Subject: Driverless heavy carrier with lift platform

Hello,

We assemble large machine units and move them between stations by crane, which blocks the hall. We need a battery-powered driverless vehicle with a lift platform that carries a unit to a station and runs it out over the tail. We would take 12 a year. It should be a mid-priced machine: purchase cost matters, but so does standstill.

The payload is 5,000 kg. Each unit stands on two cross feet, 2.7 m between centres, each up to 1,350 mm across and 500 mm along the vehicle.

The stations exist. Each has two I-section rails, 1,330 mm between centres and 132 mm high, with 80 x 20 mm flanges. The inner face of each 15 mm web is 668 mm from the centre line. Rail tops lie 1,150 to 1,250 mm above the floor. The rails can start up to 500 mm behind the vehicle. The load's middle must reach at least 500 mm past the vehicle's end, where the station's posts lift it off; the platform returns empty. Expect the vehicle to stop up to 40 mm off line; the platform must then line up within 2 mm. From standstill to load in place may take 90 seconds.

It must drive lengthwise and sideways, turn on the spot, and reach at least 0.4 m/s laden. Limits when travelling are 5.5 m long, 2.8 m wide and 1.55 m high, and 8 t empty for our crane. The hall is dry, but under a vehicle one corner of the floor can lie up to 30 mm out of the plane of the other three.

Our chargers are 80 V, and the energy plan allows 11 kW of drive power. One charge must last an eight-hour shift with the vehicle moving half the time. A fork lift must be able to change the batteries. A dead vehicle must be movable without power. ISO 3691-4 applies.

Regards,
Plant engineering

---

**What the stations ask for**

The stations decide more than the route does. Their rails fix my own rail section and gauge, and their heights fix the lift. I estimate 6,000 kg empty, but it could come out near 6,900 kg, so I load the structure with that: (5,000 + 6,900) x 9.81 = 117 kN, or 29 kN a wheel. The load's middle sits 151 mm ahead of centre and the platform's drive hangs in front, so I take 34 kN on the worst wheel, to be confirmed on scales.

A scissor lift under the platform is the obvious answer. It loses because the vehicle would still stand on soft tyres while 5 t moves out over its tail, so it would need legs as well. I let the legs do the lifting: four jacks raise the whole vehicle, 2,046 mm apart across and 3,250 mm along. At wheel height the rail tops lie at 1,090 mm. A jack needs 64 mm to reach the floor, 3.5 mm to take up the play in its foot, 160 mm to the highest station and 30 mm for the floor, about 258 mm in all; the stroke is 300 mm.

The worst jack case comes with a 500 mm gap, when the load's middle is about 800 mm behind centre and the vehicle still carries all of it. Each rear jack then takes about 36 kN. I rate them at 80 kN, so one may carry double. With a 125 mm bore that takes 80,000 / 12,272 = 6.5 MPa. At full stroke the middles of the piston's guide strip and the rod's bush are still 135 mm apart, which keeps the 90 mm rod straight.

**Four wheels on a bad floor**

Two driven wheels and castors would be cheaper, but castors scrub and swing when the vehicle changes from lengthwise to sideways. All four wheels therefore steer through ±92.5° and drive.

Four wheels on a stiff frame would leave one in the air on this floor. The chassis hangs from two axle beams on 60 mm pins; packers lock the front beam and the rear one rocks. Its stops leave 10 mm at 405 mm from the pin, which is 42 mm between the two wheels. The price is a support triangle in place of a rectangle while driving. The brief gives no height for a unit's centre of gravity, so the highest that can't tip in braking or turning has to be worked out and proved by a tilt test.

Rolling at 3% needs 3.5 kN, or 175 N m a wheel. A 100 cm³ orbital motor drives each hub through 18 and 62 teeth, and I rate the wheel at 470 N m. At 24 rpm a 400 mm tyre runs 0.50 m/s. The hub turns on two 32016 bearings on a dead 80 mm axle. The two 12 mm discs between hub and rim see reversed bending at every turn, so they are bevelled and welded through to the rim.

The tyre stands centrally under the steering axis. Turning it on the spot takes about 0.7 x 34 kN x 0.2 m / 4 = 1,190 N m. Each slewing ring has 99 teeth and a 25-tooth pinion on a 20:1 gear motor; I rate the steering at 1,500 N m. A rotary union with a slip ring lies on the axis, so steering twists no hose or lead.

**Out over the gap**

The rail frame slides ±50 mm on graphite-plugged bronze. With 5,000 kg and about 2,060 kg of frame and deck, friction at 0.15 is 10.4 kN; two 50 mm cylinders are rated at 30 kN together. The ties near the rails' ends float 0.5 mm above posts on the jack beams, and settle on them only when the ends are loaded.

The deck has two 1,530 x 575 mm plates, one under each foot of the load, and four bogies with two 120 mm rollers each. The rollers of a bogie are 444 mm apart, so a 500 mm gap leaves both rear bogies in the air for a moment. Then 89 mm guide rollers inside the rails carry the rear: (5,000 + 870) x 9.81 x 1,351 / 2,333 / 2 = 16.7 kN each. They sit on eccentric studs, turned until they touch the rail's foot. Their side rollers guide the deck against the webs. Six 1 mm rings on each stud, moved from one side of the cheek to the other, set 1 mm of play a side without milling a 3.7 m weldment. Hooks under the rail heads have lead-ins for the station's rails.

For the 2,600 mm stroke I compare a rack with a chain. The guide rollers have 3 mm of height play in their channel, which would upset a rack's mesh; a chain doesn't mind. The duplex 24B chain runs over sprockets 3,200 mm apart, and its gear motor sits under a hood ahead of the nose, at the cost of about 770 mm of overhang. Rolling on plain bushes needs only about 0.05 x 57.6 = 3 kN. The drive could give 50 kN, far more than that and more than the feet may hold by friction. Its reliefs are therefore set to 25 bar, which leaves 200 cm³ x 2.5 MPa / 2π x 12 / 73.6 mm = 13 kN at most. With the load off and the deck out, (6,000 - 870) x 9.81 = 50 kN on the feet hold that at a friction of 0.26. The drive's brake has to open below 25 bar. This drive is the first place to save money.

**One pump for fourteen axes**

Fourteen electric axes would each need a motor, brake, reducer and inverter, though they never all run together. I use one 11 kW pump motor and proportional valves on four manifolds. Wheels at full speed take 33 L/min and steering 20; the 22 cm³ pump gives 61 L/min up to 9 MPa, which is 9.2 kW of oil power. Its speed follows the demand.

Two 80 V, 280 Ah packs hold 44.8 kWh. With the side cover and the skirt's middle piece off, they leave sideways on a fork lift, with 30 mm of lift under the sill, and flared guides lead them back over their screw holes. A hand pump and the valves' manual overrides work any axis without power, and the rear eyes take a tow once brakes and motors are released by their screws.

**Making twelve a year**

No tooling pays at this volume. Frames are laser-cut plate and sawn sections, mostly in S355, welded; covers are folded 2 and 3 mm sheet. Seats that must line up (slewing rings, axles, pivot bosses, roller pins) are finished after welding, because welding moves them. Motors, valves, bearings, batteries and safety devices are bought.

Wheel modules are built on the bench and bolted up under the beams; the jacks go in from below. Then come pump, manifolds, tank and cabinet, with hoses and cables. The rail frame is lowered on and gets the front part of the chain's guard, the deck rolls in from the rear, and the chain is closed and tensioned. The lines to the hood hang in a free bend to allow the side shift. Covers come off by screws or nuts, and a window in the brow reaches the tank's unions.

**Against the brief**

- Payload 5,000 kg: jacks (80 kN against 36), drives (470 N m against 175) and tyres (5,500 kg against about 3,470) are rated for it; stresses in the frame and fatigue in its welds and the wheel discs are still to be worked out, and the frame is to be proof-loaded.
- Cross feet: met; the plates are 2,702.5 mm between centres, and the largest foot leaves at least 36 mm of plate all round.
- Station height: met, with 42 mm of stroke left.
- Gap: met in length, up to about 590 mm can be crossed; the guide rollers' maker has yet to confirm them for 16.7 kN, or stronger ones must go in.
- Reach: met, 579 mm past the rails' ends.
- Side correction: met, ±50 mm. Lining up within 2 mm: to be tested; the side rollers have only 1 mm of play, so at 2 mm off line one would catch a web's end by 1 mm, or by 2 mm if the deck lies against that side. The stations' webs need ground lead-ins, to which the buyer must agree; the rear ends of my own have them, 3 mm deep over 30 mm, for the way home.
- Docking: 22 s lift, 5 s shift, 33 s run-out and 6 s of warnings make 66 s; settling is to be tested.
- Movement and speed: met, 0.50 m/s by calculation.
- Size: met at 4.92 x 2.51 x 1.38 m, over screws and stop button.
- Mass: met by estimate, 6.0 to 6.9 t; to be weighed.
- Floor: met, 42 mm.
- 80 V and 11 kW: met.
- Shift on one charge: laden travel draws an estimated 4.5 kW, so four hours take 18 kWh. The 24 V supply at its full 0.6 kW adds 4.8 kWh in eight hours, which leaves 22 of the 44.8 kWh for dockings; to be tested.
- Battery change by fork lift: met. A skirt in one piece, 3.5 m long and on eight nuts, would cost standstill, so it is divided at the battery bay. That piece and the side cover are held by four screws each, all turned from outside with one key. At 10 s a screw, off and on again take under 3 minutes a side, which leaves quarter-turn fasteners little to save.
- Moving without power: provided for.
- ISO 3691-4: missed so far, for want of contact edges; the rest is to be assessed. The scanners rise with the jacks, so lowering from more than 25 mm needs a held button. A chain guard that is only lowered in behind the deck's front plate would leave about 590 mm of chain bare when the deck is out, so a front part, fitted before the deck, carries it on into the hood. It ends 208 mm inside, and the hood is open at the rear for the drawbar; as the deck runs out, the anchor enters the guard there with 6 mm to spare a side, and whether a hand can reach that trap is to be assessed. Both ends of the deck need contact edges that stop it, and so does the tip of its drawbar, which enters the hood 0.55 m ahead of the deck; room for the one on the deck's front has to be found, as deck and hood are only 10 mm apart at home, and so has a way for their signals, since no line runs to the deck. The model below has no contact edges, and it can't be released before they and the tipping limit are settled.
- Price: not costed; whether it is mid-priced stays open until bought parts and shop hours are added up.

Other weak spots: rails more than 6 mm out of gauge must be straightened, since the rings can't cover that. Cut edges of covers and plates are drawn square and need breaking by hand, and some lamp chevrons will need fitting.

design.py (build123d, millimetres) builds the pieces and their assembly, and ends with product, the parts list, where each made piece names the folder of its shop programs. Its other words: bodies: what moves as one, the first standing still; joins: how the copies of a body hold; joints: a tree, each at 0 in the pose drawn; stops: copies that meet at the end of a range; couples: gears, screws, belts and cables; rolls: how it runs on the floor; cables: drawn only; order: each copy with the way it comes from, and how far; show: about six seconds of the product at work; along: threaded on before the wire is fixed; carries: the load of its use; yearly: how many are made in a year; spec: the ratings, loads, sizes and flows of such a product; drives: what moves each axis; tools: tool points with their payload. Part 1 of 6:

FILE: design.py
"""Heavy-duty AGV: four steered and driven wheels, four jacks, a side-shifting rail frame and a chain-driven deck.

x runs across, y along the vehicle with the nose at -y, z up; the origin lies on the floor midway between the axles.
"""

from functools import cache
from itertools import combinations
from math import acos, atan, atan2, cos, degrees, hypot, pi, radians, sin, tan

from build123d import *


# Body
HALF_W, HALF_L = 1250, 1750
HEM_Z, SKIRT_Z, KNEE_Z, TOP_Z = 235, 612, 668, 950
TOP_X, OPEN_X = 950, 850  # the shoulders end in a ledge; between the ledges the body is open
SLOPE = atan2(TOP_Z - KNEE_Z, HALF_W - TOP_X)
SKIN, THIN, BEND_R = 3, 2, 3
SKIN_X = HALF_W - SKIN
BAY_Y, SHOULDER_Y = 562, 895  # ends of the side covers and of the shoulders
WALL = 6
CLEAT, TAB = (50, 120, 8), (50, 60, 6)  # under the sloping and the upright covers
CLEAT_YS = (BAY_Y - WALL - CLEAT[0] / 2, SHOULDER_Y + WALL + CLEAT[0] / 2, HALF_L - WALL - CLEAT[0] / 2)
NOSE_CLEAT_Y, NOSE_SCREW_ZS = -HALF_L - CLEAT[0] / 2, (292, 630)
LIP_SCREW_Z, SLOPE_SCREW = 627, 205  # the latter up the slope from the knee
SKIRT_STUDS = [(y, 596) for y in (700, 1600)]
SKIRT_TABS = [(y, 285) for y in (BAY_Y + TAB[0] / 2, CLEAT_YS[2])]
BAY_SCREWS = [(CLEAT_YS[0], z) for z in (285, 596)]  # hold the skirt's middle piece, which comes off for the battery
HEM_STRIP = (195, 10, 3)
BAY_WALL_HOLES = [(1154, 705), (1136, 681), (1026, 828)]
TOWER_X, TOWER_Y, TOWER_W, TOWER_L, TOWER_Z = 1050, 1425, 200, 220, 1130
REAR_SCREWS = [(s * x, z) for s in (-1, 1) for x, z in ((1200, 300), (1150, 700), (900, 900), (300, 900), (400, 300))]
VENT = (280, 260, 690)  # the cooler's window: width, height, middle
SERVICE_WINDOW = (720, 670)
WALL_WINDOW = (820, 375, 560, 170)  # where the jack beam backs the end wall: x, z, width, height
HOSE_HOLE = (150, 380, 120)  # way through the cross plates: x, z, diameter
STOP_BUTTON_SIDE, RELEASE_BUTTON, BEACON_SIDE = (1080, 710), (1000, 690), (1020, 785)  # behind each front shoulder
KEY_SWITCH, BEACON_REAR, BUTTON_HOLE = (-380, 700), (780, 765), 22.5  # the hole is that of IEC 60947-5-1

# Nose
CORNER_Y, CHIN_Y, BROW_Y = -2100, -2282, -1968
SWEEP, LEAN, BROW = radians(12.5), radians(6), radians(17)
PANEL = [(-465, 294), (465, 294), (635, 640), (-635, 640)]  # up the front from the hem
GAUGE_X, GAUGE_Z, GAUGE_SLOT = -370, 658, (258, 80)
LAMP = [(160, 682), (304, 816), (480, 768), (562, 589)]  # along the cheek from the corner, and height
CHEVRON = [(228, 710), (320, 804), (372, 790), (317, 734), (533, 637), (546, 608), (452, 626)]
LAMP_STUDS = [(210, 682), (440, 740), (500, 700)]
LED_STRIPS = [((255, 714), (335, 788)), ((290, 702), (520, 622))]
INSERT = [(656, 433), (735, 433), (777, 343), (698, 343)]
INSERT_SLOTS = [(706, 410), (726, 368)]
BROW_WINDOW = (440, 170)  # lets a spanner at the tank's unions
STOP_BUTTON_NOSE = (830, -1850)  # on the roof, at both corners

# Hood
HOOD_W, HOOD_Y0, HOOD_Y1, HOOD_Z0, HOOD_Z1 = 776, -3050, -1800, 995, 1345
HOOD_SCREW_YS, HOOD_SCREW_Z = (-1834, -2235, -2630, -2765), 1015
STOP_BUTTON_HOOD = (0, HOOD_Y0 + 120)  # on its top

# Chassis
BEAM_X, BEAM_Z, BEAM = 355, 245, (150, 250, 8)
BEAM_TOP, BEAM_IN, BEAM_OUT = BEAM_Z + BEAM[1], BEAM_X - BEAM[0] / 2, BEAM_X + BEAM[0] / 2
PLATE, WEB, FLOOR = 20, 10, 8
WEB_Y = 95  # from the middle of a plate girder to the middle of its webs
SOLE_WINDOWS, SOLE_WINDOW = (-630, 0, 630), (420, 120)  # they lighten and drain a jack beam, and admit the torch
TOW_EYE_AT, TOW_EYE, TOW_HOLE = (736, 380), (120, 100), 40  # on the rear jack beam, out through the cover: x and z; reach and height
SILL, SILL_Z = (60, 6), 580
CROSS_Y, CROSS_TOP = 730, BEAM_TOP + BEAM[1]
PIVOT_Z, PIVOT_D, PIVOT_GAP, PIVOT_PCD = 630, 60, 250, 92
PIVOT_BUSH, PIVOT_FLANGE = (75, 80), (90, 7.5)
BOSS_END = PIVOT_GAP / 2 - PIVOT_FLANGE[1] - 0.6  # with its bushes' flanges, 0.6 short of each welded plate
AXLE_BEAM_Z, AXLE_WEB_H, AXLE_BEAM_L, AXLE_W, AXLE_SOLE_L = 520, 190, 2000, 2 * WEB_Y + 30, 1240
AXLE_TOP = AXLE_BEAM_Z + PLATE + AXLE_WEB_H + WEB
PAD, ROCK_GAP = (100, 200), 10
ROCK = round(degrees(atan(ROCK_GAP / (BEAM_X + PAD[0] / 2))), 2)
HUB_BOX_X, HUB_BOX_HOLES = 560, [(-50, 0), (50, 0)]

# Wheel module; x from the steering axis outward, y away from the vehicle's middle
WHEEL_X, WHEEL_Y, WHEEL_D, WHEEL_W, RIM_D = 850, 1150, 400, 200, 310
AXLE_Z, AXLE_D = WHEEL_D / 2, 80
LEG_IN, LEG_IN_T, LEG_OUT, LEG_OUT_T, LEG_R = -247, 30, 230, 50, 120
LEG_OUTLINE = [(-222, -125), (-192, -155), (77, -155), (152, -80)]  # y, and z from the axle
CAP_D, CAP_T, CAP_SCREW = 184, 10, 24
GUARD_X, GUARD_TOP, GUARD_SCREW_ZS = -118, 150, (60, 125)
BEARING = (AXLE_D, 125, 29)  # 32016
SPACER, SEAL, AXLE_GAP = (95, 21), 12, 0.3  # the spacers are faced to fill the welded fork; the caps clamp the whole stack
CONE_GAP = LEG_OUT - LEG_OUT_T - LEG_IN - LEG_IN_T - 2 * (SPACER[1] + BEARING[2])  # its tube is fitted for 0.07 of end play, of which the caps take 0.02
AXLE_L, AXLE_LEAD, CONE_TUBE = LEG_OUT - LEG_IN - 2 * AXLE_GAP, 3, (108, 80.3)
SLEEVE_D, SLEEVE_END = 170, 8  # the sleeve ends this short of each leg
DISC_D, DISC_RECESS = RIM_D - 30.4, 4
DISC_T, DISC_BEVEL = 12, 11  # the rim's weld fills the bevel, through the whole plate
DISC_VENT_D, DISC_VENT_PCD = 8, 226
MODULE, PINION_TEETH, GEAR_TEETH, GEAR_W, GEAR_X, GEAR_SEAT, GEAR_PCD = 4, 18, 62, 40, -200, 160, 198
GEAR_CENTRES = MODULE * (PINION_TEETH + GEAR_TEETH) / 2
MOTOR_ANGLE = radians(90 + 19 * 360 / GEAR_TEETH)  # a whole number of teeth from the brake's pinion
MOTOR_AT, BRAKE_AT = (GEAR_CENTRES * cos(MOTOR_ANGLE), GEAR_CENTRES * sin(MOTOR_ANGLE)), (0, GEAR_CENTRES)
SAE_B = (101.6, 146)  # spigot, bolt spacing
PINION_X, PINION_W, SHAFT_D = GEAR_X - 2, GEAR_W + 4, 32
BRAKE_SPIGOT, BRAKE_L, BRAKE_PACK, BRAKE_HOLES = 85, 85, (80, 30, -55), [(x, y) for x in (-48, 48) for y in (-48, 48)]
ENCODER_HOLES = [(-26, 0), (26, 0)]
WASHER = (50, 5)
MOTOR_PORT_X, MOTOR_PORT_Z, MOTOR_PIPE_YS = LEG_IN - 45, 27, (180, 205)  # two pipes run along the inner leg, and rise behind it

# Steering
RING_H, RING_MODULE, RING_TEETH, STEER_TEETH = 56, 5, 99, 25
SEAT, SEAT_GROOVE, FORK_SPIGOT = 3, (341.8, 416), 413.9  # both seats are milled so deep, and leave a spigot for the ring's bore
STEER_ROOM = RING_H - 2 * SEAT
FORK_TOP = AXLE_BEAM_Z - STEER_ROOM
RING_Z, FORK_Z = FORK_TOP - SEAT, FORK_TOP - PLATE
RING_PCDS, RING_BOLTS = (376, 455), (45, 75, 105, 135, 225, 255, 285, 315)
STEER_ANGLE, STEER_CENTRES = radians(14.5 * 360 / RING_TEETH), RING_MODULE * (RING_TEETH + STEER_TEETH) / 2
STEER_AT = (STEER_CENTRES * cos(STEER_ANGLE), STEER_CENTRES * sin(STEER_ANGLE))
STEER_SPIGOT, STEER_PCD, STEER_SHAFT, STEER_PINION_W, STEER_RECESS = 140, 174, 40, 58, 16
STEER_SEAT_D = STEER_SPIGOT + 0.06
STEER_RANGE, STEER_STOP, STEER_STOP_R, STEER_STOP_ANGLE = 92.5, (30, 40, 35), 95, 122.5  # 13 of land is left all round the lug for its 8 mm fillet
HOSE_WAY, LEAD_NOTCH = 100, (-80, 30, 32)  # through the axis; at the top of the inner leg: y, width, depth
UNION_D, UNION_H, UNION_PILOT, UNION_PCD, UNION_LUG = 90, 150, 60, 110, (62, 16)  # the lug: reach and width
CLIP_AT, CLIP_SCREW = (-90, -75), 13  # holds the read head's cable on the axle
SCALE_R, SCALE_H, HEAD_HOLES = 145, 12, [(-16, 0), (16, 0)]

# Jack
JACK_X, JACK_Y, STROKE = 1023, 1625, 300
FOOT_Z, FOOT_D, FOOT_T, FOOT_RING_D, FOOT_RING_T, FOOT_PCD = 64, 236, 32, 178, 16, 140
NECK_D, ROD_Z, ROD_D, BORE, BARREL_D = 55, 159, 90, 125, 160
GLAND_Z, GLAND_D, FLANGE_Z, FLANGE_D, FLANGE_PCD = 179, 165, 208, 240, 205
FLANGE_BOLTS = (0, 45, 135, 180, 225, 315)  # all lie between the girder's webs
GLAND_TOP, GLAND_PCD, BUSH, BUSH_Z, FLANGE_SPIGOT = 295, 144, (105, 55), 204, 172
MOUTH_D, MOUTH_Z, LEAD_IN = 128, GLAND_TOP + 15, radians(15)  # the seals pass the port in this counterbore
BORE_Z = round(MOUTH_Z + (MOUTH_D - BORE) / 2 / tan(LEAD_IN), 1)
GROUND_ROD = ROD_D - 0.08  # before its chrome
PISTON_Z, PISTON_H, PISTON_D = GLAND_TOP + STROKE, 100, BORE - 0.6  # only its seal and its guide strip touch the bore
SEAL_GROOVE, STRIP_GROOVE = (BORE - 15, 32, 16), (BORE - 5, 57, 30.2)  # root, height on the piston, width; at full stroke the strip is 135 from the bush
PISTON_SCREW_Z = PISTON_Z + PISTON_H - 21
CAP_SEAT, CAP_SPIGOT = (BORE + 1, 18), 8  # the hone runs out into the cap's seat, which keeps the cap's seam away from the bore
BARREL_TOP, JACK_CAP_T = PISTON_Z + PISTON_H + CAP_SPIGOT, 35
BORE_TOP = BARREL_TOP - CAP_SEAT[1] - 1
HOLD_VALVE_X, HOLD_VALVE_HOLES, STROKE_SENSOR_X, ROD_PORT_Z = 30, [(0, -32), (0, 32)], -38, GLAND_TOP + 5
SPOT_FACE, SWIVEL = (26, 2), 3.5  # seat of the port's seal; play in which the foot tilts
DROP_X = 170  # inboard of the jack, where the rod side's hose comes down
NIPPLE_ANGLE = 30

# Side shift
SHIFT, SLIDE_X, SLIDE_L = 50, 600, 330
SLIDE_PAD, SHIM, SHOE = (300, 150, 10), 1, (200, 200, 22)  # the shims are picked so that the four pads lie in one plane
SHOE_Z = CROSS_TOP + PLATE + SHIM + SLIDE_PAD[2]
PAD_HOLES = [(x, y) for x in (-130, 130) for y in (-55, 55)]
GIB_Y, GIB_H, GIB_XS = 123, 50, (-130, 0, 130)
GIB_SIDE, GIB_LIP = GIB_Y - SHOE[1] / 2 - 0.5, SHIM + SLIDE_PAD[2] + SHOE[2] + 1  # the side play is set in the screws' holes
CARRIER, CROSS_L = (120, 160, 6), 2 * SLIDE_X + SLIDE_L + 50
SHIFT_Y, SHIFT_XS, LUG_T = 580, (-300, 60), 15
SHIFT_Z = (CROSS_TOP + SHOE_Z + SHOE[2]) / 2

# Rail frame
RAIL_X, RAIL_Y0, RAIL_Y1, RAIL_FLANGE, RAIL_WEB = 665, -1850, 1870, (80, 20), (15, 92)
RAIL_Z0 = SHOE_Z + SHOE[2] + CARRIER[1]
RAIL_TOP = RAIL_Z0 + 2 * RAIL_FLANGE[1] + RAIL_WEB[1]
RAIL_WEB_X = RAIL_X + 3  # its inner face
RAMP = (30, 4)  # at the heads' rear ends, for the rollers that come back from the station's rails
WEB_LEAD = (30, 3)  # at the webs' rear ends, for the side rollers, which can come back 2 too far out
TIE_Y, TIE, RISER = 1690, (80, 80, 6), (100, 40)
REST_X, REST_GAP, REST_HOLES = 640, 0.5, [(-22, 0), (22, 0)]  # each tie settles on two posts as soon as the rails' ends are loaded
REST_SHOE, REST_PAD, REST_CAP = (190, 50, 10), (80, 60, 10), (90, 90, 12)
REST_Z = RAIL_Z0 - TIE[1] - REST_SHOE[2] - REST_GAP - REST_PAD[2] - SHIM  # the top of a post's cap
REST_POST_L = REST_Z - REST_CAP[2] - BEAM_TOP - WEB
CARRIER_L, TIE_L = 2 * RAIL_X + 110, 2 * RAIL_X + 150
HEAD, HEAD_Y0, HEAD_Y1 = (120, 60), -2785, CROSS_Y + RISER[0] / 2  # their rear ends lie on the rear carrier
HEAD_X, HEAD_Z = HOOD_W / 2 - THIN - HEAD[0] / 2, RAIL_Z0 + RISER[1]
HEAD_HOLES_Y, TIP_PAD = -2620, (116, 12)
STOP, STOP_SCREWS, STOP_SINK = (40, 90, 70), [(0, -22), (0, 22)], 15  # clear of the rail's welds

# Deck
TRAVEL = 2600  # the load's middle comes 580 past the rails' ends, and the front bogies stay on the rails
DECK_X, DECK_Y0, DECK_Y1, DECK_BEAM, DECK_CROSS = 765, -1790, 1535, (200, 60, 6), (120, 60, 5)
DECK_Z, DECK_PLATE, PLUG_T = 1228, (575, 30), 6
BOGIE_YS, BOGIE_PIN, CHEEK_Z, CHEEK_GAP = (-1502.5, 1200), 222, 1110, 90
ROLLER_D, PIN_D, ROLLER_BUSH_D, ROLLER_BUSH_L = 120, 40, 50, 80
LASHING_HOLES = [(x, y) for x in (-480, -160, 160, 480) for y in (-220, 220)]  # M20, for the load's stops and lashing eyes
ROLLER_Z = RAIL_TOP + ROLLER_D / 2
GUIDE_Y, GUIDE_D, GUIDE_THROW = 370, 89, 1.5  # each is turned on its eccentric stud until it touches the rail's foot
GUIDE_Z = RAIL_Z0 + RAIL_FLANGE[1] + GUIDE_D / 2
GUIDE_SHIM, GUIDE_SHIMS = (50, 40.1, 1), 3  # DIN 988 rings on each stud, so many on either side of the cheek
GUIDE_PACK, GUIDE_PLAY = GUIDE_SHIMS * GUIDE_SHIM[2], 1  # rings change sides until each side roller has this play where the welded webs stand closest
GUIDE_COLLAR, GUIDE_W, GUIDE_END = 5, 34, 0.3 - PLATE - GUIDE_PACK  # the stud ends just short of its washer
STOP_Y = BOGIE_YS[0] + GUIDE_Y - (GUIDE_D + STOP[1]) / 2  # at home the front guide rollers meet a block on each rail
DOG_Y, BUFFER_X, BUFFER = 270, 570, (20, 80)  # run out, a block on each front bogie meets a bar on the rear tie, which the rear bogies pass
BUFFER_Y = BOGIE_YS[0] + DOG_Y + STOP[1] / 2 + TRAVEL
BUFFER_L = TIE_Y + TIE[0] / 4 - BUFFER_Y
HOOK_X, HOOK, HOOK_Z, BOSS_Z, BOSS_D = 745, (126, 160, 40), 1000, 1135, 42
HOOK_SCREWS, HOOK_SCREW_Z, HOOK_HOLE_Z = (-32, 32), 1036, 1085
HOOK_BLOCK, HOOK_LEAD, HOOK_RELIEF = (60, 110), (30, 8), 3  # lead-ins for the station's rails, and room for the rail's weld
HOOK_GAP = 7  # clear of the web, however the guide rollers are shimmed
HOOK_TOP, HOOK_REACH = RAIL_TOP - RAIL_FLANGE[1] - 2 - HOOK_SCREW_Z, HOOK_X - RAIL_WEB_X - RAIL_WEB[0] - HOOK_GAP

# Chain drive
CHAIN_X, PITCH, CHAIN_ROLLER, CHAIN_H, CHAIN_W, ROW_GAP = -175, 38.1, 25.4, 33.4, 101, 48.36  # ISO 606 24B-2: it breaks at five times the drive's peak pull
SPROCKET_TEETH, SPAN_LINKS, DRIVE_Y = 12, 84, -2670
SPROCKET_R, IDLER_Y = PITCH / 2 / sin(pi / SPROCKET_TEETH), DRIVE_Y + SPAN_LINKS * PITCH
DRIVE_PLATE_T, PILLOW_RISER_T, PILLOW_H, PILLOW_BOLT = 25, 32, 70, 92
PILLOW_SEAT, PILLOW_SHIM, PILLOW_SHIMS = (2 * PILLOW_BOLT + 56, 70), 2, 2  # the gauges are picked to fill the gap under the block, 1 to 7, within 0.05
PILLOW_Z = HEAD_Z + HEAD[1] + PILLOW_RISER_T + PILLOW_SHIMS * PILLOW_SHIM
DRIVE_Z = PILLOW_Z + PILLOW_H
DRIVE_BASE = DRIVE_Z - 95
HEAVY_WASHER, GUARD_WASHER = (40, 17, 6), (17, 6.4, 3)  # DIN 7349 for M16 and M6
DRIVE_FEET, DRIVE_PLATE_HOLES = [(x, y) for x in (-20, 160) for y in (-112, 112)], [(42, 90), (94, 90)]
SPROCKET_HUB, SPROCKET_T, DRIVE_SHAFT = (105, 108), 23.5, 70  # ISO 606 leaves room for a hub of 106.7
CHAIN_FLOAT = (CHAIN_ROLLER - SPROCKET_T) / 2 - 0.1  # the chain lies against one flank of the teeth, which guide it
IDLER_GAP, IDLER_BUSH_L = SPROCKET_HUB[1] + 2, 100
BED_Z, IDLER_BOLTS, TAKE_UP = 1028, [(x, y) for x in (-65, 65) for y in (-115, 130)], 40  # a key reaches them beside the chain
SLIDER, BED_T, TENSION_LUG, TENSION_SCREWS = (170, 340), 30, (120, 35, 30), [(-30, 15), (30, 15)]
TENSION_GAP, TENSION_L = 25, 110
TENSION_Y = IDLER_Y - SLIDER[1] / 2 - TENSION_GAP
SLIPPER, SLIPPER_YS, SLIPPER_HOLES = (140, 100, 15), (-1930, -1290, -1170, -535, 100), [(-61, 0), (61, 0)]  # carry the lower run
SLIPPER_SLEEVE = (8, 6.3)  # takes the screw's force off the plastic
SLIPPER_Z, SLIPPER_ARM = round(DRIVE_Z - SPROCKET_R - CHAIN_H / 2 - SLIPPER[2] - 0.7), (226, 80, 8)  # level with the head beam's top
ANCHOR, ANCHOR_HOLES = (190, 160, 20), [(x, y) for x in (-74, 74) for y in (-PITCH, PITCH)]
ANCHOR_Y, ANCHOR_Z = -2270, 1256  # at home the anchor lies under the hood, at the tip of a drawbar
ANCHOR_WEB, ANCHOR_SINK = (66, 15, 120), 8  # from the anchor's slot, in which it is welded from below, up through the guard to the drawbar
DRAWBAR_TIP, DRAWBAR_ROOT = 140, (-100, 260)
CHAIN_GUARD_X, CHAIN_GUARD_Z, CHAIN_GUARD_YS, CHAIN_GUARD_FOOT = ANCHOR[0] / 2 + 6, ANCHOR_Z + ANCHOR[2] + 4, (-1210, 700), 32  # its inside
CHAIN_GUARD_SLOT = (20, ANCHOR_Y + TRAVEL + ANCHOR_WEB[2] / 2 + 10)  # width and end: 120 or more from the idler's nip, as ISO 13857 asks
CHAIN_GUARD_SCREW_X, CHAIN_GUARD_SCREW_YS, GUARD_POST = CHAIN_GUARD_X + 20, (*SLIPPER_YS[2:], 650), (30, 30, SLIPPER_Z - BED_Z)
FRONT_GUARD_Y, FRONT_GUARD_SCREW_Y = (SLIPPER_YS[0] + SLIPPER_YS[1]) / 2, (SLIPPER_YS[1] - SLIPPER_YS[0]) / 2  # the guard's front part, on into the hood: its middle, and its screws from there
FRONT_GUARD_END = CHAIN_GUARD_YS[0] - 2 - FRONT_GUARD_Y

# Power and controls
TANK_W, TANK_Y0, TANK_Y1, TANK_Z0, TANK_Z1 = 900, -2177, -1830, 340, 830
TANK_FRONT_T, TANK_LID_T, GAUGE_HOLES = 6, 8, [(-100, 0), (100, 0)]
DIP_PIPE, DRAIN_AT, GAUGE_PAD, DRAIN_PAD = (32, 26, 400), (300, -2000), (240, 40, 12), (40, 40, 15)
TANK_SCREWS = [(TANK_W / 2 + 32, z) for z in (TANK_Z0 + 50, (TANK_Z0 + TANK_Z1) / 2, TANK_Z1 - 50)]
PIPE_XS, PIPE_Y, PIPE_D, PIPE_Z, PIPE_R, PIPE_RUN, DRAIN_X = (-160, -55), -2110, 25, 1030, 50, 370, 92
FILLER, UNION_SEAT, UNION_TOP = (405, -1890), 45, 70
SUCTION_AT, SOCKET, SOCKET_OUT, COCK_L, STRAINER = (-160, 390), (39.5, 43), 12, 105, (64, 125)
MANHOLE_AT, MANHOLE_D, MANHOLE_PCD, MANHOLE_COVER, GASKET = (-300, -1965), 180, 206, (230, 6), (2, 1.6)  # the gasket: free and squeezed
FRONT_SCANNER, REAR_SCANNER = (-1110, -1985, 250), (1190, 1690, BEAM_Z - 12)  # they hang at opposite corners, and scan 175 and 158 above the floor
SCANNER_EAR, SCANNER_LEAD_D = 62, 12
PUMP_Y, PUMP_Z, MOUNT_H, PUMP_FEET = -120, 390, 25, [(x, y) for x in (-125, 125) for y in (170, 370)]
FILTER_AT, FILTER_HOLES = (60, -520), [(-48, 0), (48, 0)]
HAND_PUMP_AT, HAND_PUMP, HAND_PUMP_FLANGE, HAND_LEVER = (900, 430), (70, 90, 90), (120, 90, 10), 500  # behind the left skirt; its lever stands in the gap between the covers
HAND_PUMP_HOLES = [(x, y) for x in (-50, 50) for y in (-35, 35)]
BATTERY_X, BATTERY, BATTERY_HOLES = 825, (700, 900, 305), [(x, y) for x in (-300, 300) for y in (-475, 475)]
BATTERY_SOLE, FORK_POCKET = (30, 45, 8), (250, 160, 55)  # the sole: short of the back, proud of the ends, thick; a pocket: y, width, height
BATTERY_STEP, PLUG_YS, PLUG_PINS, BATTERY_PLUG = (80, 30), (0, 200), [(0, -30), (0, 30)], (60, 110, 60)  # the load's and the charger's plug
CHARGE_D = 50  # the socket's thread
COOLER_FLANGE, COOLER_HOLES = 6.5, [(x, VENT[2] + z) for x in (-158, 158) for z in (-110, 110)]
MANIFOLD_X, MANIFOLD_Y, MANIFOLD = 365, 400, (80, 240, 100)
STATIONS, PORT_ZS, GALLERY_XS, GALLERY_Z = (-75, -25, 25, 75), (78, 50), (-22, 22), 22
MANIFOLD_HOLES = [(0, -108), (0, 108)]
VALVE_HOLES = [(-21.5, -15.5), (19, -16.25), (19, 16.25), (-21.5, 15.5)]  # ISO 4401-03
VALVE_PORTS, VALVE_PIN = {"A": (-8.8, 0), "B": (8.7, 0), "P": (0, -10.4), "T": (0, 10.4)}, (11.5, -16.25)  # ISO 4401-03, seen on the manifold
G38, G1, FITTING_L = 16.66, 33.25, 14  # ISO 228 G3/8 and G1; a hose fitting stands so far out of its port
CABINET_X, CABINET_Y, CABINET_Z0, CABINET_Z1 = 290, 240, 525, 760
CABINET_FEET, LID_SCREWS, LID_SEAL, LID_LIP = (340, 200), (314, 200), (3, 2), 18  # the seal: free and squeezed
GROMMET_XS, GROMMET_Z, GROMMET_D = (-190, 0, 190), 700, 63
HOSE, MAIN, SUCTION, PIPE, LEAD, TRUNK, WIRE = 14, 18, 40, 12, 14, 8, 6  # outside diameters: DN8, DN12 and DN32 hose, steel pipe, 50 mm2 lead, supply or bus cable, signal cable
VALVE_WAYS, TRUNK_WAY, TOP_WAY = [(x, -2) for x in (12, 4, -4, -12)], (0, -14), (0, 12)  # where cables pass a grommet: beside and above its middle
SIGNAL_WAYS, PHASE_WAYS = [(x, z) for z in (-15, -6, 3, 12) for x in (-15, -5, 5, 15)], [(x, -8) for x in (-16, 0, 16)]
POLE_WAYS, PILOT_WAY = [(-9, 0), (9, 0)], (0, -16)
ENTRIES = {  # each cable has a hole of its own in the grommet's membrane, which seals on it
    "Grommet": {WIRE: [*VALVE_WAYS, TOP_WAY], TRUNK: [TRUNK_WAY]},
    "Signal grommet": {WIRE: SIGNAL_WAYS[:15]},
    "Motor grommet": {WIRE: [(x, -z) for x, z in SIGNAL_WAYS[:7]], LEAD: PHASE_WAYS},
    "Battery grommet": {WIRE: [PILOT_WAY], LEAD: POLE_WAYS},
}
BOARD, BOARD_AT, STANDOFF = (150, 100, 1.6), (205, 165), 13
BOARD_HOLES = [(x, y) for x in (-70, 70) for y in (-45, 45)]
BOARD_SOCKETS, SOCKET_Y = (55, 33, 11, -11, -33, -55), 30  # supply and bus in, four valves, supply and bus out
FAN_Z, FAN_SIZE, FAN_D, FAN_HOLES = 600, (120, 120, 38), 112, [(x, y) for x in (-52.5, 52.5) for y in (-52.5, 52.5)]
UNIT_FOOT = 4
UNITS = {  # in the cabinet: middle, and size without the feet
    "Inverter": ((0, 140), (180, 150, 90)),
    "Contactor": ((-62, -165), (56, 70, 90)),
    "Main fuse": ((56, -180), (110, 70, 45)),
    "Precharge unit": ((40, -112), (80, 40, 35)),
    "Converter": ((0, -30), (130, 100, 50)),
    "Vehicle controller": ((-190, 0), (140, 170, 50)),
    "Safety controller": ((190, 0), (140, 120, 90)),
}
TAPE_SENSOR, TAPE_SENSOR_Z, TAPE_SENSOR_HOLES = (70, 50), 100, [(-27, 0), (27, 0)]  # width and height; its reading distance
SENSOR_PLATE = (90, 90, 12)
SENSOR_POST_L = BEAM_Z - FLOOR - TAPE_SENSOR_Z - TAPE_SENSOR[1] - SENSOR_PLATE[2]

# Threads: coarse pitch and clearance hole; socket head, and key
PITCHES = {3: 0.5, 4: 0.7, 5: 0.8, 6: 1, 8: 1.25, 10: 1.5, 12: 1.75, 16: 2, 20: 2.5, G38: 1.337, G1: 2.309}
CLEAR = {3: 3.4, 4: 4.5, 5: 5.5, 6: 6.6, 8: 9, 10: 11, 12: 13.5, 16: 17.5, 20: 22}
HEADS = {3: (5.5, 2.5), 4: (7, 3), 5: (8.5, 4), 6: (10, 5), 8: (13, 6), 10: (16, 8), 12: (18, 10), 16: (24, 14), 20: (30, 17)}
NUTS = {4: (7, 3.2), 6: (10, 5.2), 12: (18, 10.8), 16: (24, 14.8), 20: (30, 18)}
LOCK_NUTS, CLINCH = {20: 24}, {4: (5.4, 7.9), 5: (6.4, 8.7)}  # height; hole and body
KEYS = {32: (10, 3.3), 40: (12, 3.3), 70: (20, 4.9)}  # DIN 6885: width, and depth in the hub

X, Y, Z = Vector(1, 0, 0), Vector(0, 1, 0), Vector(0, 0, 1)
ORIGIN = [(0, 0)]
UP, DOWN = (Align.CENTER, Align.CENTER, Align.MIN), (Align.CENTER, Align.CENTER, Align.MAX)
CUT = Mode.SUBTRACT


# ---------------------------------------------------------------- features


def shape(points, mode=Mode.ADD):
    """Adds an outline to the open sketch; a third number rounds that corner."""
    flat = [tuple(p)[:2] for p in points]
    turn = sum(a[0] * b[1] - a[1] * b[0] for a, b in zip(flat, flat[1:] + flat[:1]))
    with BuildSketch() as sketch:
        Polygon(*flat[:: 1 if turn > 0 else -1], align=None)
        for x, y, radius in (p for p in points if len(p) == 3):
            fillet(sketch.vertices().sort_by_distance((x, y, 0))[0], radius)
    add(sketch.sketch, mode=mode)


def both_sides(points):
    """The outline whose right half is given."""
    return [*points, *[(-p[0], *p[1:]) for p in reversed(points)]]


def circle_of(pcd, angles, centre=(0, 0)):
    """Points on a bolt circle: at these angles, or so many, evenly spaced about the x axis."""
    if isinstance(angles, int):
        angles = [(k + 0.5) * 360 / angles for k in range(angles)]
    return [(centre[0] + pcd / 2 * cos(radians(a)), centre[1] + pcd / 2 * sin(radians(a))) for a in angles]


def shifted(points, x, y):
    return [(x + u, y + v) for u, v in points]


def quartered(x, y):
    return [(sx * x, sy * y) for sy in (-1, 1) for sx in (-1, 1)]


def turned(profile, plane=Plane.XZ, mode=Mode.ADD):
    """Revolves a profile of (diameter, z) about the plane's upright axis."""
    with BuildSketch(plane) as sketch:
        shape([(d / 2, *rest) for d, *rest in profile])
    revolve(sketch.sketch, Axis(plane.origin, plane.y_dir), mode=mode)


def sleeve(outer, inner, z0, z1, c=0.5):
    """The profile of a ring with chamfered edges."""
    return [(inner + 2 * c, z0), (outer - 2 * c, z0), (outer, z0 + c), (outer, z1 - c), (outer - 2 * c, z1), (inner + 2 * c, z1), (inner, z1 - c), (inner, z0 + c)]


def level(z, down=False):
    return Plane((0, 0, z), X, -Z if down else Z)


def boss(d, height, spots=ORIGIN, plane=Plane.XY):
    with Locations(plane), Locations(*spots):
        Cylinder(d / 2, height, align=UP)


def block(xs, ys, zs, mode=Mode.ADD):
    with Locations((sum(xs) / 2, sum(ys) / 2, sum(zs) / 2)):
        Box(*(abs(b - a) for a, b in (xs, ys, zs)), mode=mode)


def drill(d, spots=ORIGIN, plane=Plane.XY, depth=None, point=False):
    """Holes square to a plane: right through, or so deep behind it, flat or with the drill's point."""
    with Locations(plane), Locations(*spots):
        if depth is None:
            Cylinder(d / 2, 4 * HALF_L, mode=CUT)
        else:
            Cylinder(d / 2, depth, align=DOWN, mode=CUT)
            if point:
                with Locations((0, 0, -depth)):
                    Cone(0, d / 2, 0.3 * d, align=DOWN, mode=CUT)


def core(d):
    return round((d - PITCHES[d]) * 4 + 0.01) / 4 if d > 13 else round((d - PITCHES[d]) * 10 + 0.01) / 10


def tap(d, spots, plane, depth):
    """Blind tapped holes, drilled three pitches deeper than the thread."""
    drill(core(d), spots, plane, depth + 3 * PITCHES[d], point=True)
    drill(d, spots, plane, depth)


def box_section(size, length):
    """A length of rectangular hollow section along x."""
    w, h, wall = size
    with BuildSketch(Plane.YZ) as sketch:
        RectangleRounded(w, h, 2 * wall)
        RectangleRounded(w - 2 * wall, h - 2 * wall, wall, mode=CUT)
    extrude(sketch.sketch, length / 2, both=True)


def fold(panels, t, radius=BEND_R):
    """Folded sheet, from the corners of its inside faces; panels that share an edge meet in a bend."""
    panels = [[Vector(p) for p in panel] for panel in panels]
    middle = sum((p for panel in panels for p in panel), Vector()) / sum(map(len, panels))
    normals = [(p[1] - p[0]).cross(p[2] - p[0]).normalized() for p in panels]
    normals = [n if n.dot(p[0] - middle) > 0 else -n for n, p in zip(normals, panels)]
    flats, bends = [list(p) for p in panels], []
    for i, j in combinations(range(len(panels)), 2):
        if len(edge := [p for p in panels[i] if p in panels[j]]) == 2:
            axis, angle = normals[i].cross(normals[j]).normalized(), normals[i].get_angle(normals[j])
            setback, ends = radius * tan(radians(angle / 2)), []
            for k, away in ((i, normals[i].cross(axis)), (j, axis.cross(normals[j]))):
                for p in edge:
                    n = panels[k].index(p)
                    q = next(q for q in (panels[k][n - 1], panels[k][(n + 1) % len(panels[k])]) if q not in edge)
                    flats[k][n] = p + (q - p) * (setback / (q - p).dot(away))
                    ends.append((flats[k][n] - edge[0]).dot(axis))
            a, b = (edge[0] + normals[i].cross(axis) * setback + axis * s for s in sorted(ends)[1:3])
            bends.append((Face(Wire.make_polygon([a, b, b + normals[i] * t, a + normals[i] * t])), Axis(a - normals[i] * radius, axis), angle))
    for flat, normal in zip(flats, normals):
        extrude(Face(Wire.make_polygon(flat)), t, dir=normal)
    for section, axis, angle in bends:
        revolve(section, axis, angle)


def strip(profile, place, a, b):
    return [[place(*p, a), place(*q, a), place(*q, b), place(*p, b)] for p, q in zip(profile, profile[1:])]


def along_x(y, z, x):
    return x, y, z


def along_y(x, z, y):
    return x, y, z


def meet(*planes):
    """The point that three planes share."""
    (a, p), (b, q), (c, r) = ((plane.z_dir, plane.z_dir.dot(plane.origin)) for plane in planes)
    return (b.cross(c) * p + c.cross(a) * q + a.cross(b) * r) / a.dot(b.cross(c))


def across(point):
    return Vector(-point.X, point.Y, point.Z)


def gear_outline(module, teeth, phase=0, backlash=0.2):
    """Involute teeth of 20 degrees; one is centred on the x axis, or so many pitches beside it."""
    r = module * teeth / 2
    base, tip, root = r * cos(radians(20)), r + module, r - 1.25 * module
    involute = lambda radius: tan(acos(min(base / radius, 1))) - acos(min(base / radius, 1))
    half = lambda radius: (pi * module / 2 - backlash) / (2 * r) + involute(r) - involute(radius)
    at = lambda radius, angle: Vector(radius * cos(angle), radius * sin(angle))
    curve, slant = module * (0.38 + 2 / teeth), acos(min(base / (root + module / 3), 1))  # the hob's fillet, and the flank's slant there
    foot, step, edges = root + curve * (1 - sin(slant)), 2 * pi / teeth, []
    low, toe = max(base, foot), min(half(foot) + curve * cos(slant) / root, 0.495 * step)
    for k in range(teeth):
        a = (k + phase) * step
        edges.append(Edge.make_three_point_arc(at(tip, a - half(tip)), at(tip, a), at(tip, a + half(tip))))
        edges.append(Edge.make_three_point_arc(at(root, a + toe), at(root, a + step / 2), at(root, a + step - toe)))
        for s in (-1, 1):
            edges.append(Edge.make_spline([at(radius, a + s * half(radius)) for radius in (low + (tip - low) * f for f in (0, 0.1, 0.3, 0.6, 1))]))
            edges.append(Edge.make_tangent_arc(at(root, a + s * toe), at(1, a + s * (toe - pi / 2)), at(foot, a + s * half(foot))))
            if low > foot:
                edges.append(Edge.make_line(at(foot, a + s * half(low)), at(low, a + s * half(low))))
    return Face(Wire(edges))


def keyway(d, zs, sides=(1,), mode=CUT):
    """A DIN 6885 keyway in a hub of bore d, or (added) the key that stands out of the shaft."""
    w, depth = KEYS[d]
    for side in sides:
        block((0, side * (d / 2 + depth - 0.3 * (mode != CUT))), (-w / 2, w / 2), zs, mode)


# The inside faces of the skin, on the side x > 0
SIDE = Plane((SKIN_X, 0, 0), Y, X)
RAKE = Plane((HALF_W, 0, KNEE_Z), Y, (sin(SLOPE), 0, cos(SLOPE))).offset(-SKIN)
ROOF, HEM, BACK, ACROSS = level(TOP_Z - SKIN), level(HEM_Z), Plane((0, -HALF_L, 0), X, -Y), Plane.XZ
CHEEK = Plane((HALF_W, CORNER_Y, 0), (-cos(SWEEP), -sin(SWEEP), 0), (-sin(SWEEP), cos(SWEEP), 0)).offset(SKIN)
FRONT = Plane((0, CHIN_Y, HEM_Z), X, (0, -cos(LEAN), sin(LEAN))).offset(-SKIN)
FOREHEAD = Plane((0, BROW_Y, TOP_Z), X, (0, -sin(BROW), cos(BROW))).offset(-SKIN)
KNEE, EAVE = ((p.X, p.Z) for p in (meet(SIDE, RAKE, ACROSS), meet(RAKE, ROOF, ACROSS)))
COVER_PROFILE = [(SKIN_X, SKIRT_Z), KNEE, EAVE, (OPEN_X, EAVE[1])]
WALL_TOP = [(*KNEE, 8), (*EAVE, 8)]
SILL_NOTCH = [(SKIN_X, SILL_Z), (SKIN_X - SILL[0], SILL_Z), (SKIN_X - SILL[0], SILL_Z + SILL[0]), (SKIN_X, SILL_Z + SILL[0])]


# ---------------------------------------------------------------- covers


@cache
def make_skirt():
    """From the battery bay to the vehicle's end."""
    with BuildPart() as part:
        with BuildSketch():
            shape([(BAY_Y, HEM_Z, 2), (HALF_L, HEM_Z, 2), (HALF_L, SKIRT_Z - 0.5, 2), (BAY_Y, SKIRT_Z - 0.5, 2)])
        extrude(amount=SKIN / 2, both=True)
        drill(6, SKIRT_STUDS + SKIRT_TABS)  # flush press-in studs
    return part.part


@cache
def make_bay_skirt():
    """The middle piece, before the battery."""
    with BuildPart() as part:
        with BuildSketch():
            shape(both_sides([(BAY_Y - 2, HEM_Z, 2), (BAY_Y - 2, SKIRT_Z - 0.5, 2)]))
        extrude(amount=SKIN / 2, both=True)
        drill(CLEAR[6], both_sides(BAY_SCREWS))
    return part.part


def cover_holes(ys):
    drill(CLEAR[6], [(y, LIP_SCREW_Z) for y in ys], SIDE.offset(SKIN), SKIN)
    drill(CLEAR[6], [(y, SLOPE_SCREW) for y in ys], RAKE.offset(SKIN), SKIN)


@cache
def make_side_cover():
    with BuildPart() as part:
        fold(strip(COVER_PROFILE, along_y, -BAY_Y, BAY_Y), SKIN)
        cover_holes((-CLEAT_YS[0], CLEAT_YS[0]))
    return part.part


@cache
def make_shoulder():
    with BuildPart() as part:
        fold(strip(COVER_PROFILE, along_y, SHOULDER_Y, HALF_L), SKIN)
        cover_holes(CLEAT_YS[1:])
        with BuildSketch(RAKE):  # opening for the steering motor
            with Locations((TOWER_Y, (HALF_W - TOWER_X) / cos(SLOPE) - 8)):
                RectangleRounded(TOWER_L - 16, (TOWER_W - 28) / cos(SLOPE), 10)
        extrude(amount=SKIN, mode=CUT)
    return part.part


@cache
def make_shoulder_mirrored():
    with BuildPart() as part:
        mirror(make_shoulder(), Plane.XZ)
    return part.part


def tower_foot(x):
    """The shoulder's height so far outside a tower's middle."""
    return KNEE_Z + (HALF_W - TOWER_X - x) * tan(SLOPE)


@cache
def make_tower_wall():
    """The outer wall, between the two ends."""
    with BuildPart() as part:
        with BuildSketch():
            shape(both_sides([(TOWER_L / 2 - THIN, tower_foot(TOWER_W / 2 - THIN)), (TOWER_L / 2 - THIN, TOWER_Z - THIN)]))
        extrude(amount=THIN / 2, both=True)
    return part.part


@cache
def make_tower_end():
    x0, x1, top = THIN - TOWER_W / 2, TOWER_W / 2, TOWER_Z - THIN
    with BuildPart() as part:
        with BuildSketch():
            shape([(x0, tower_foot(x0)), (x1, tower_foot(x1)), (x1, top), (x0, top, THIN)])
        extrude(amount=THIN / 2, both=True)
    return part.part


@cache
def make_tower_cap():
    """The top and the inner wall."""
    x, top = THIN - TOWER_W / 2, TOWER_Z - THIN
    with BuildPart() as part:
        fold(strip([(x, TOP_Z), (x, top), (TOWER_W / 2, top)], along_y, -TOWER_L / 2, TOWER_L / 2), THIN, THIN)
    return part.part


@cache
def make_rear_cover():
    with BuildPart() as part:
        with BuildSketch():
            shape(both_sides([(HALF_W, HEM_Z, 2), (HALF_W, KNEE_Z, 6), (TOP_X, TOP_Z, 6)]))
            with Locations((0, VENT[2])), GridLocations(0, 16, 1, 16):
                SlotOverall(VENT[0] - 20, 11, mode=CUT)
            with Locations(*both_sides([TOW_EYE_AT])):
                RectangleRounded(PLATE + 8, TOW_EYE[1] + 8, 3, mode=CUT)
        extrude(amount=SKIN / 2, both=True)
        drill(CLEAR[6], REAR_SCREWS)
        drill(BUTTON_HOLE, [*both_sides([SERVICE_WINDOW, BEACON_REAR]), KEY_SWITCH])
        drill(CHARGE_D + 0.5, [(-KEY_SWITCH[0], KEY_SWITCH[1])])
    return part.part


def on_cheeks(points):
    """Both cheeks' inside faces, each with the points as they lie on it."""
    far = Plane(across(CHEEK.origin), -across(CHEEK.x_dir), across(CHEEK.z_dir))
    return [(CHEEK, points), (far, [(-u, *rest) for u, *rest in points])]


def inset(points, by):
    """An outline drawn in toward its middle, with round corners."""
    x, y = (sum(p[k] for p in points) / len(points) for k in (0, 1))
    return [(u + (x - u) * by, v + (y - v) * by, 3) for u, v in points]


@cache
def make_nose():
    """The leaning front, both cheeks and both flanks in one sheet."""
    chin, brow = meet(CHEEK, FRONT, HEM), meet(CHEEK, FRONT, FOREHEAD)
    foot, knee = meet(SIDE, CHEEK, HEM), meet(SIDE, CHEEK, RAKE)
    half = [[chin, foot, knee, meet(CHEEK, FOREHEAD, RAKE), brow], [foot, meet(SIDE, BACK, HEM), meet(SIDE, BACK, RAKE), knee]]
    with BuildPart() as part:
        fold([[across(chin), chin, brow, across(brow)], *half, *[[across(p) for p in panel] for panel in half]], SKIN)
        drill(CLEAR[6], [(NOSE_CLEAT_Y, z) for z in NOSE_SCREW_ZS], SIDE)
        with BuildSketch(FRONT):
            with Locations((GAUGE_X, (GAUGE_Z - HEM_Z) / cos(LEAN))):
                SlotOverall(*GAUGE_SLOT, rotation=90)
        extrude(amount=SKIN, mode=CUT)
        for window in (CHEVRON, inset(INSERT, 0.2)):
            for plane, points in on_cheeks(window):
                with BuildSketch(plane):
                    shape(points)
                extrude(amount=-SKIN, mode=CUT)
        for plane, points in on_cheeks(LAMP_STUDS):
            drill(4, points, plane, SKIN)
    return part.part


@cache
def make_nose_roof():
    rear, front = meet(RAKE, ROOF, BACK), meet(RAKE, ROOF, FOREHEAD)
    rake = [rear, front, meet(CHEEK, FOREHEAD, RAKE), meet(SIDE, CHEEK, RAKE), meet(SIDE, BACK, RAKE)]
    screw = RAKE.from_local_coords((NOSE_CLEAT_Y, SLOPE_SCREW, SKIN))
    with BuildPart() as part:
        fold([[rear, front, across(front), across(rear)], rake, [across(p) for p in rake]], SKIN)
        drill(CLEAR[6], plane=Plane(screw, z_dir=RAKE.z_dir), depth=SKIN)
        drill(CLEAR[6], plane=Plane(across(screw), z_dir=across(RAKE.z_dir)), depth=SKIN)
        drill(120, [FILLER])  # over the oil filler
        drill(BUTTON_HOLE, both_sides([STOP_BUTTON_NOSE]))
    return part.part

@cache
def make_brow():
    corners = [meet(RAKE, ROOF, FOREHEAD), meet(CHEEK, FOREHEAD, RAKE), meet(CHEEK, FRONT, FOREHEAD)]
    with BuildPart() as part:
        with BuildSketch():
            shape(both_sides([tuple(FOREHEAD.to_local_coords(p))[:2] for p in corners]))
            with Locations(((PIPE_XS[0] + DRAIN_X) / 2, (PIPE_Y - BROW_Y) / cos(BROW) + 8)):
                RectangleRounded(*BROW_WINDOW, 30, mode=CUT)
        extrude(amount=SKIN)
    return part.part


@cache
def make_chin():
    """The rim that turns in under the nose."""
    with BuildPart() as part:
        with BuildSketch():
            for width, end, radius, mode in ((0, -HALF_L - 5, 5, Mode.ADD), (70, -HALF_L, 20, CUT)):
                side, cheek, front = SIDE.offset(-width), CHEEK.offset(width), FRONT.offset(-width)
                corners = [meet(side, cheek, HEM), meet(cheek, front, HEM.offset(SKIN))]
                shape(both_sides([(SKIN_X - width, end), *[(p.X, p.Y, radius) for p in corners]]), mode)
        extrude(amount=SKIN)
    return part.part


@cache
def make_black_panel():
    with BuildPart() as part:
        with BuildSketch():
            shape([(*p, 2) for p in PANEL])
            with Locations((GAUGE_X, (GAUGE_Z - HEM_Z) / cos(LEAN))):
                SlotOverall(*GAUGE_SLOT, rotation=90, mode=CUT)
        extrude(amount=SKIN)
    return part.part


@cache
def make_lamp_lens():
    with BuildPart() as part:
        with BuildSketch():
            shape([(*p, 2) for p in LAMP])
            shape(CHEVRON, CUT)
        extrude(amount=SKIN / 2, both=True)
    return part.part


@cache
def make_chevron():
    with BuildPart() as part:
        with BuildSketch():
            shape(CHEVRON)
            offset(amount=-0.1, kind=Kind.INTERSECTION)
        extrude(amount=SKIN / 2, both=True)
    return part.part


@cache
def make_lamp_back():
    with BuildPart() as part:
        with BuildSketch():
            shape(inset(LAMP, -0.1))
        extrude(amount=THIN / 2, both=True)
        drill(CLEAR[4], LAMP_STUDS)
        drill(7, [*LED_STRIPS[1], LED_STRIPS[0][0]])
    return part.part


@cache
def make_led_strip(k):
    (x0, y0), (x1, y1) = LED_STRIPS[k]
    with BuildPart() as part:
        block((0, hypot(x1 - x0, y1 - y0)), (-5, 5), (0, 2.5))
    return part.part


@cache
def make_insert():
    with BuildPart() as part:
        with BuildSketch():
            shape([(*p, 2) for p in INSERT])
            with Locations(*INSERT_SLOTS):
                SlotOverall(54, 9, mode=CUT)
        extrude(amount=THIN / 2, both=True)
    return part.part


@cache
def make_hood():
    x, top = HOOD_W / 2 - THIN, HOOD_Z1 - THIN
    with BuildPart() as part:
        fold(strip([(-x, HOOD_Z0), (-x, top), (x, top), (x, HOOD_Z0)], along_y, HOOD_Y0 + THIN, HOOD_Y1), THIN, THIN)
        drill(CLEAR[6], [(y, HOOD_SCREW_Z) for y in HOOD_SCREW_YS], Plane.YZ)
        drill(BUTTON_HOLE, [STOP_BUTTON_HOOD])
    return part.part


@cache
def make_hood_front():
    with BuildPart() as part:
        with BuildSketch():
            shape(both_sides([(HOOD_W / 2, HOOD_Z0), (HOOD_W / 2, HOOD_Z1, 2 * THIN)]))
        extrude(amount=THIN / 2, both=True)
    return part.part


# ---------------------------------------------------------------- chassis and axle beams


@cache
def make_flat(length, width, t):
    """A plain length of flat bar along x."""
    with BuildPart() as part:
        Box(length, width, t)
    return part.part


@cache
def make_box_bar(size, length):
    """A plain length of hollow section along x."""
    with BuildPart() as part:
        box_section(size, length)
    return part.part


@cache
def make_main_beam():
    """Along y, its outer side at +x; the cabinet and two manifolds are screwed on top."""
    top = level(BEAM[1] / 2)
    with BuildPart() as part:
        with BuildSketch(Plane.XZ):
            RectangleRounded(*BEAM[:2], 2 * BEAM[2])
            RectangleRounded(BEAM[0] - 2 * BEAM[2], BEAM[1] - 2 * BEAM[2], BEAM[2], mode=CUT)
        extrude(amount=JACK_Y - WEB_Y - WEB / 2, both=True)
        drill(8, [(CABINET_FEET[0] - BEAM_X, s * CABINET_FEET[1]) for s in (-1, 1)], top, BEAM[2])
        drill(8, [p for s in (-1, 1) for p in shifted(MANIFOLD_HOLES, MANIFOLD_X - BEAM_X, s * MANIFOLD_Y)], top, BEAM[2])
        drill(12, plane=top, depth=BEAM[2])  # vent
    return part.part


@cache
def make_jack_beam_sole():
    jacks = both_sides([(JACK_X, 0)])
    with BuildPart() as part:
        with BuildSketch():
            shape(both_sides([(JACK_X + 127, -WEB_Y - WEB / 2), (JACK_X + 127, HALF_L - WALL - JACK_Y)]))
            with Locations(*jacks):
                Circle(FLANGE_D / 2 - 2)
            with Locations(*[(x, 0) for x in SOLE_WINDOWS]):
                SlotOverall(*SOLE_WINDOW, mode=CUT)
        extrude(amount=PLATE)
        drill(FLANGE_SPIGOT + 0.6, jacks)
        drill(16, [p for jack in jacks for p in circle_of(FLANGE_PCD, FLANGE_BOLTS, jack)])
    return part.part


@cache
def make_jack_beam_web():
    with BuildPart() as part:
        with BuildSketch():
            shape(both_sides([(JACK_X + 115, BEAM_Z + PLATE), (JACK_X + 115, BEAM_TOP)]))
        extrude(amount=WEB / 2, both=True)
        drill(HOSE_HOLE[2], both_sides([(x, HOSE_HOLE[1]) for x in (HOSE_HOLE[0], 620, JACK_X - DROP_X)]))  # the outer ones admit a spanner
    return part.part


@cache
def make_jack_beam_top():
    with BuildPart() as part:
        with BuildSketch():
            shape(both_sides([(JACK_X + 127, -WEB_Y - 15), (JACK_X + 127, HALF_L - WALL - JACK_Y)]))
        extrude(amount=WEB)
        drill(BARREL_D + 4, both_sides([(JACK_X, 0)]))
        drill(40, both_sides([(JACK_X - DROP_X, 0)]))
    return part.part


@cache
def make_tow_eye():
    reach, height = TOW_EYE
    with BuildPart() as part:
        with BuildSketch():
            shape([(0, -height / 2), (reach, -height / 2, 45), (reach, height / 2, 45), (0, height / 2)])
        extrude(amount=PLATE / 2, both=True)
        drill(TOW_HOLE, [(reach - 45, 0)])
    return part.part


@cache
def make_pivot_plate():
    with BuildPart() as part:
        with BuildSketch():
            shape(both_sides([(BEAM_IN, BEAM_Z), (BEAM_IN, BEAM_TOP), (60, PIVOT_Z + 75, 30)]))
        extrude(amount=PLATE / 2, both=True)
        drill(PIVOT_D, [(0, PIVOT_Z)])
        drill(10, circle_of(PIVOT_PCD, 4, (0, PIVOT_Z)))
        drill(HOSE_HOLE[2], both_sides([HOSE_HOLE[:2]]))
    return part.part


@cache
def make_floor():
    x, y = SKIN_X - 10, BAY_Y + 8
    with BuildPart() as part:
        with BuildSketch():
            shape(both_sides([(BEAM_IN + 40, -900, 10), (BEAM_IN + 40, -y, 30), (x, -y, 10), (x, y, 10), (BEAM_IN + 40, y, 30), (BEAM_IN + 40, 900, 10)]))
            with Locations(*quartered(BATTERY_X, 220)):
                RectangleRounded(600, 380, 60, mode=CUT)
        extrude(amount=FLOOR)
        drill(8, [p for s in (-1, 1) for p in shifted(BATTERY_HOLES, s * BATTERY_X, 0)])
        drill(8, shifted(PUMP_FEET, 0, PUMP_Y) + shifted(FILTER_HOLES, *FILTER_AT))
        drill(20)  # for the tape sensor's cable
    return part.part


@cache
def make_battery_guide():
    """Beside a pack's sole, flared toward the side door; the toe stops the pack over its screws, and 30 short of them if it comes in reversed."""
    back, side = BATTERY_SOLE[0] - BATTERY[0] / 2 - 0.5, BATTERY[1] / 2 + BATTERY_SOLE[1] + 1
    with BuildPart() as part:
        with BuildSketch():
            shape([(back - 25, side - 38), (back, side - 38), (back, side), (260, side), (380, side + 22), (380, side + 30), (back - 25, side + 30)])
        extrude(amount=LUG_T / 2, both=True)
    return part.part


@cache
def make_bay_wall():
    with BuildPart() as part:
        with BuildSketch():
            shape([(BEAM_OUT, BEAM_Z), (SKIN_X, BEAM_Z), *SILL_NOTCH, *WALL_TOP, (OPEN_X, EAVE[1], 5), (OPEN_X, 640, 60), (BEAM_OUT, BEAM_TOP - 20)])
            with Locations((935, 850)):  # hand hole
                SlotOverall(130, 50, rotation=-degrees(SLOPE), mode=CUT)
        extrude(amount=WALL / 2, both=True)
        drill(CLEAR[8], BAY_WALL_HOLES)
        drill(6, shifted(HAND_PUMP_HOLES, *HAND_PUMP_AT))
    return part.part


@cache
def make_shoulder_wall(button=False):
    with BuildPart() as part:
        with BuildSketch():
            shape([(OPEN_X, SILL_Z - 40, 5), (SKIN_X, SILL_Z - 40), *SILL_NOTCH, *WALL_TOP, (OPEN_X, EAVE[1], 5)])
        extrude(amount=WALL / 2, both=True)
        if button:
            drill(BUTTON_HOLE, [STOP_BUTTON_SIDE, RELEASE_BUTTON, BEACON_SIDE])
    return part.part


@cache
def make_end_wall():
    """The same at both ends: the tank hangs on the front one, the cooler and the rear cover on the other."""
    with BuildPart() as part:
        with BuildSketch():
            shape(both_sides([(SKIN_X, BEAM_Z), *SILL_NOTCH, *WALL_TOP]))
            with Locations((0, VENT[2])):
                RectangleRounded(*VENT[:2], 30, mode=CUT)
            with Locations(*both_sides([SERVICE_WINDOW])):
                RectangleRounded(340, 260, 30, mode=CUT)
            with Locations(*both_sides([WALL_WINDOW[:2]])):
                RectangleRounded(*WALL_WINDOW[2:], 30, mode=CUT)
        extrude(amount=WALL / 2, both=True)
        drill(HOSE_HOLE[2], both_sides([HOSE_HOLE[:2]]))
        drill(90, both_sides([KEY_SWITCH]))
        drill(6, REAR_SCREWS + COOLER_HOLES + both_sides(TANK_SCREWS))
    return part.part


@cache
def make_sill():
    """An angle along x: one leg hangs behind the skirt, the other lies level."""
    size, t = SILL
    with BuildPart() as part:
        with BuildSketch(Plane.YZ):
            shape([(0, 0), (size, 0), (size, t), (t, t), (t, size), (0, size)])
        extrude(amount=HALF_L, both=True)
        drill(6, [(s * y, SILL_Z + size - LIP_SCREW_Z) for s in (-1, 1) for y in CLEAT_YS], Plane.XZ, t)
        drill(6, both_sides([(y, SILL_Z + size - z) for y, z in BAY_SCREWS[1:]]), Plane.XZ, t)
        drill(7.5, both_sides([(y, SILL_Z + size - z) for y, z in SKIRT_STUDS]), Plane.XZ, t)
    return part.part


@cache
def make_cleat(size, hole):
    with BuildPart() as part:
        Box(*size, align=DOWN)
        drill(hole)
    return part.part


@cache
def make_pedestal():
    with BuildPart() as part:
        with BuildSketch():
            RectangleRounded(SLIDE_L + 20, 2 * GIB_Y + 54, 10)
        extrude(amount=PLATE)
        drill(8, PAD_HOLES)
        drill(12, [(x, s * GIB_Y) for x in GIB_XS for s in (-1, 1)])
    return part.part
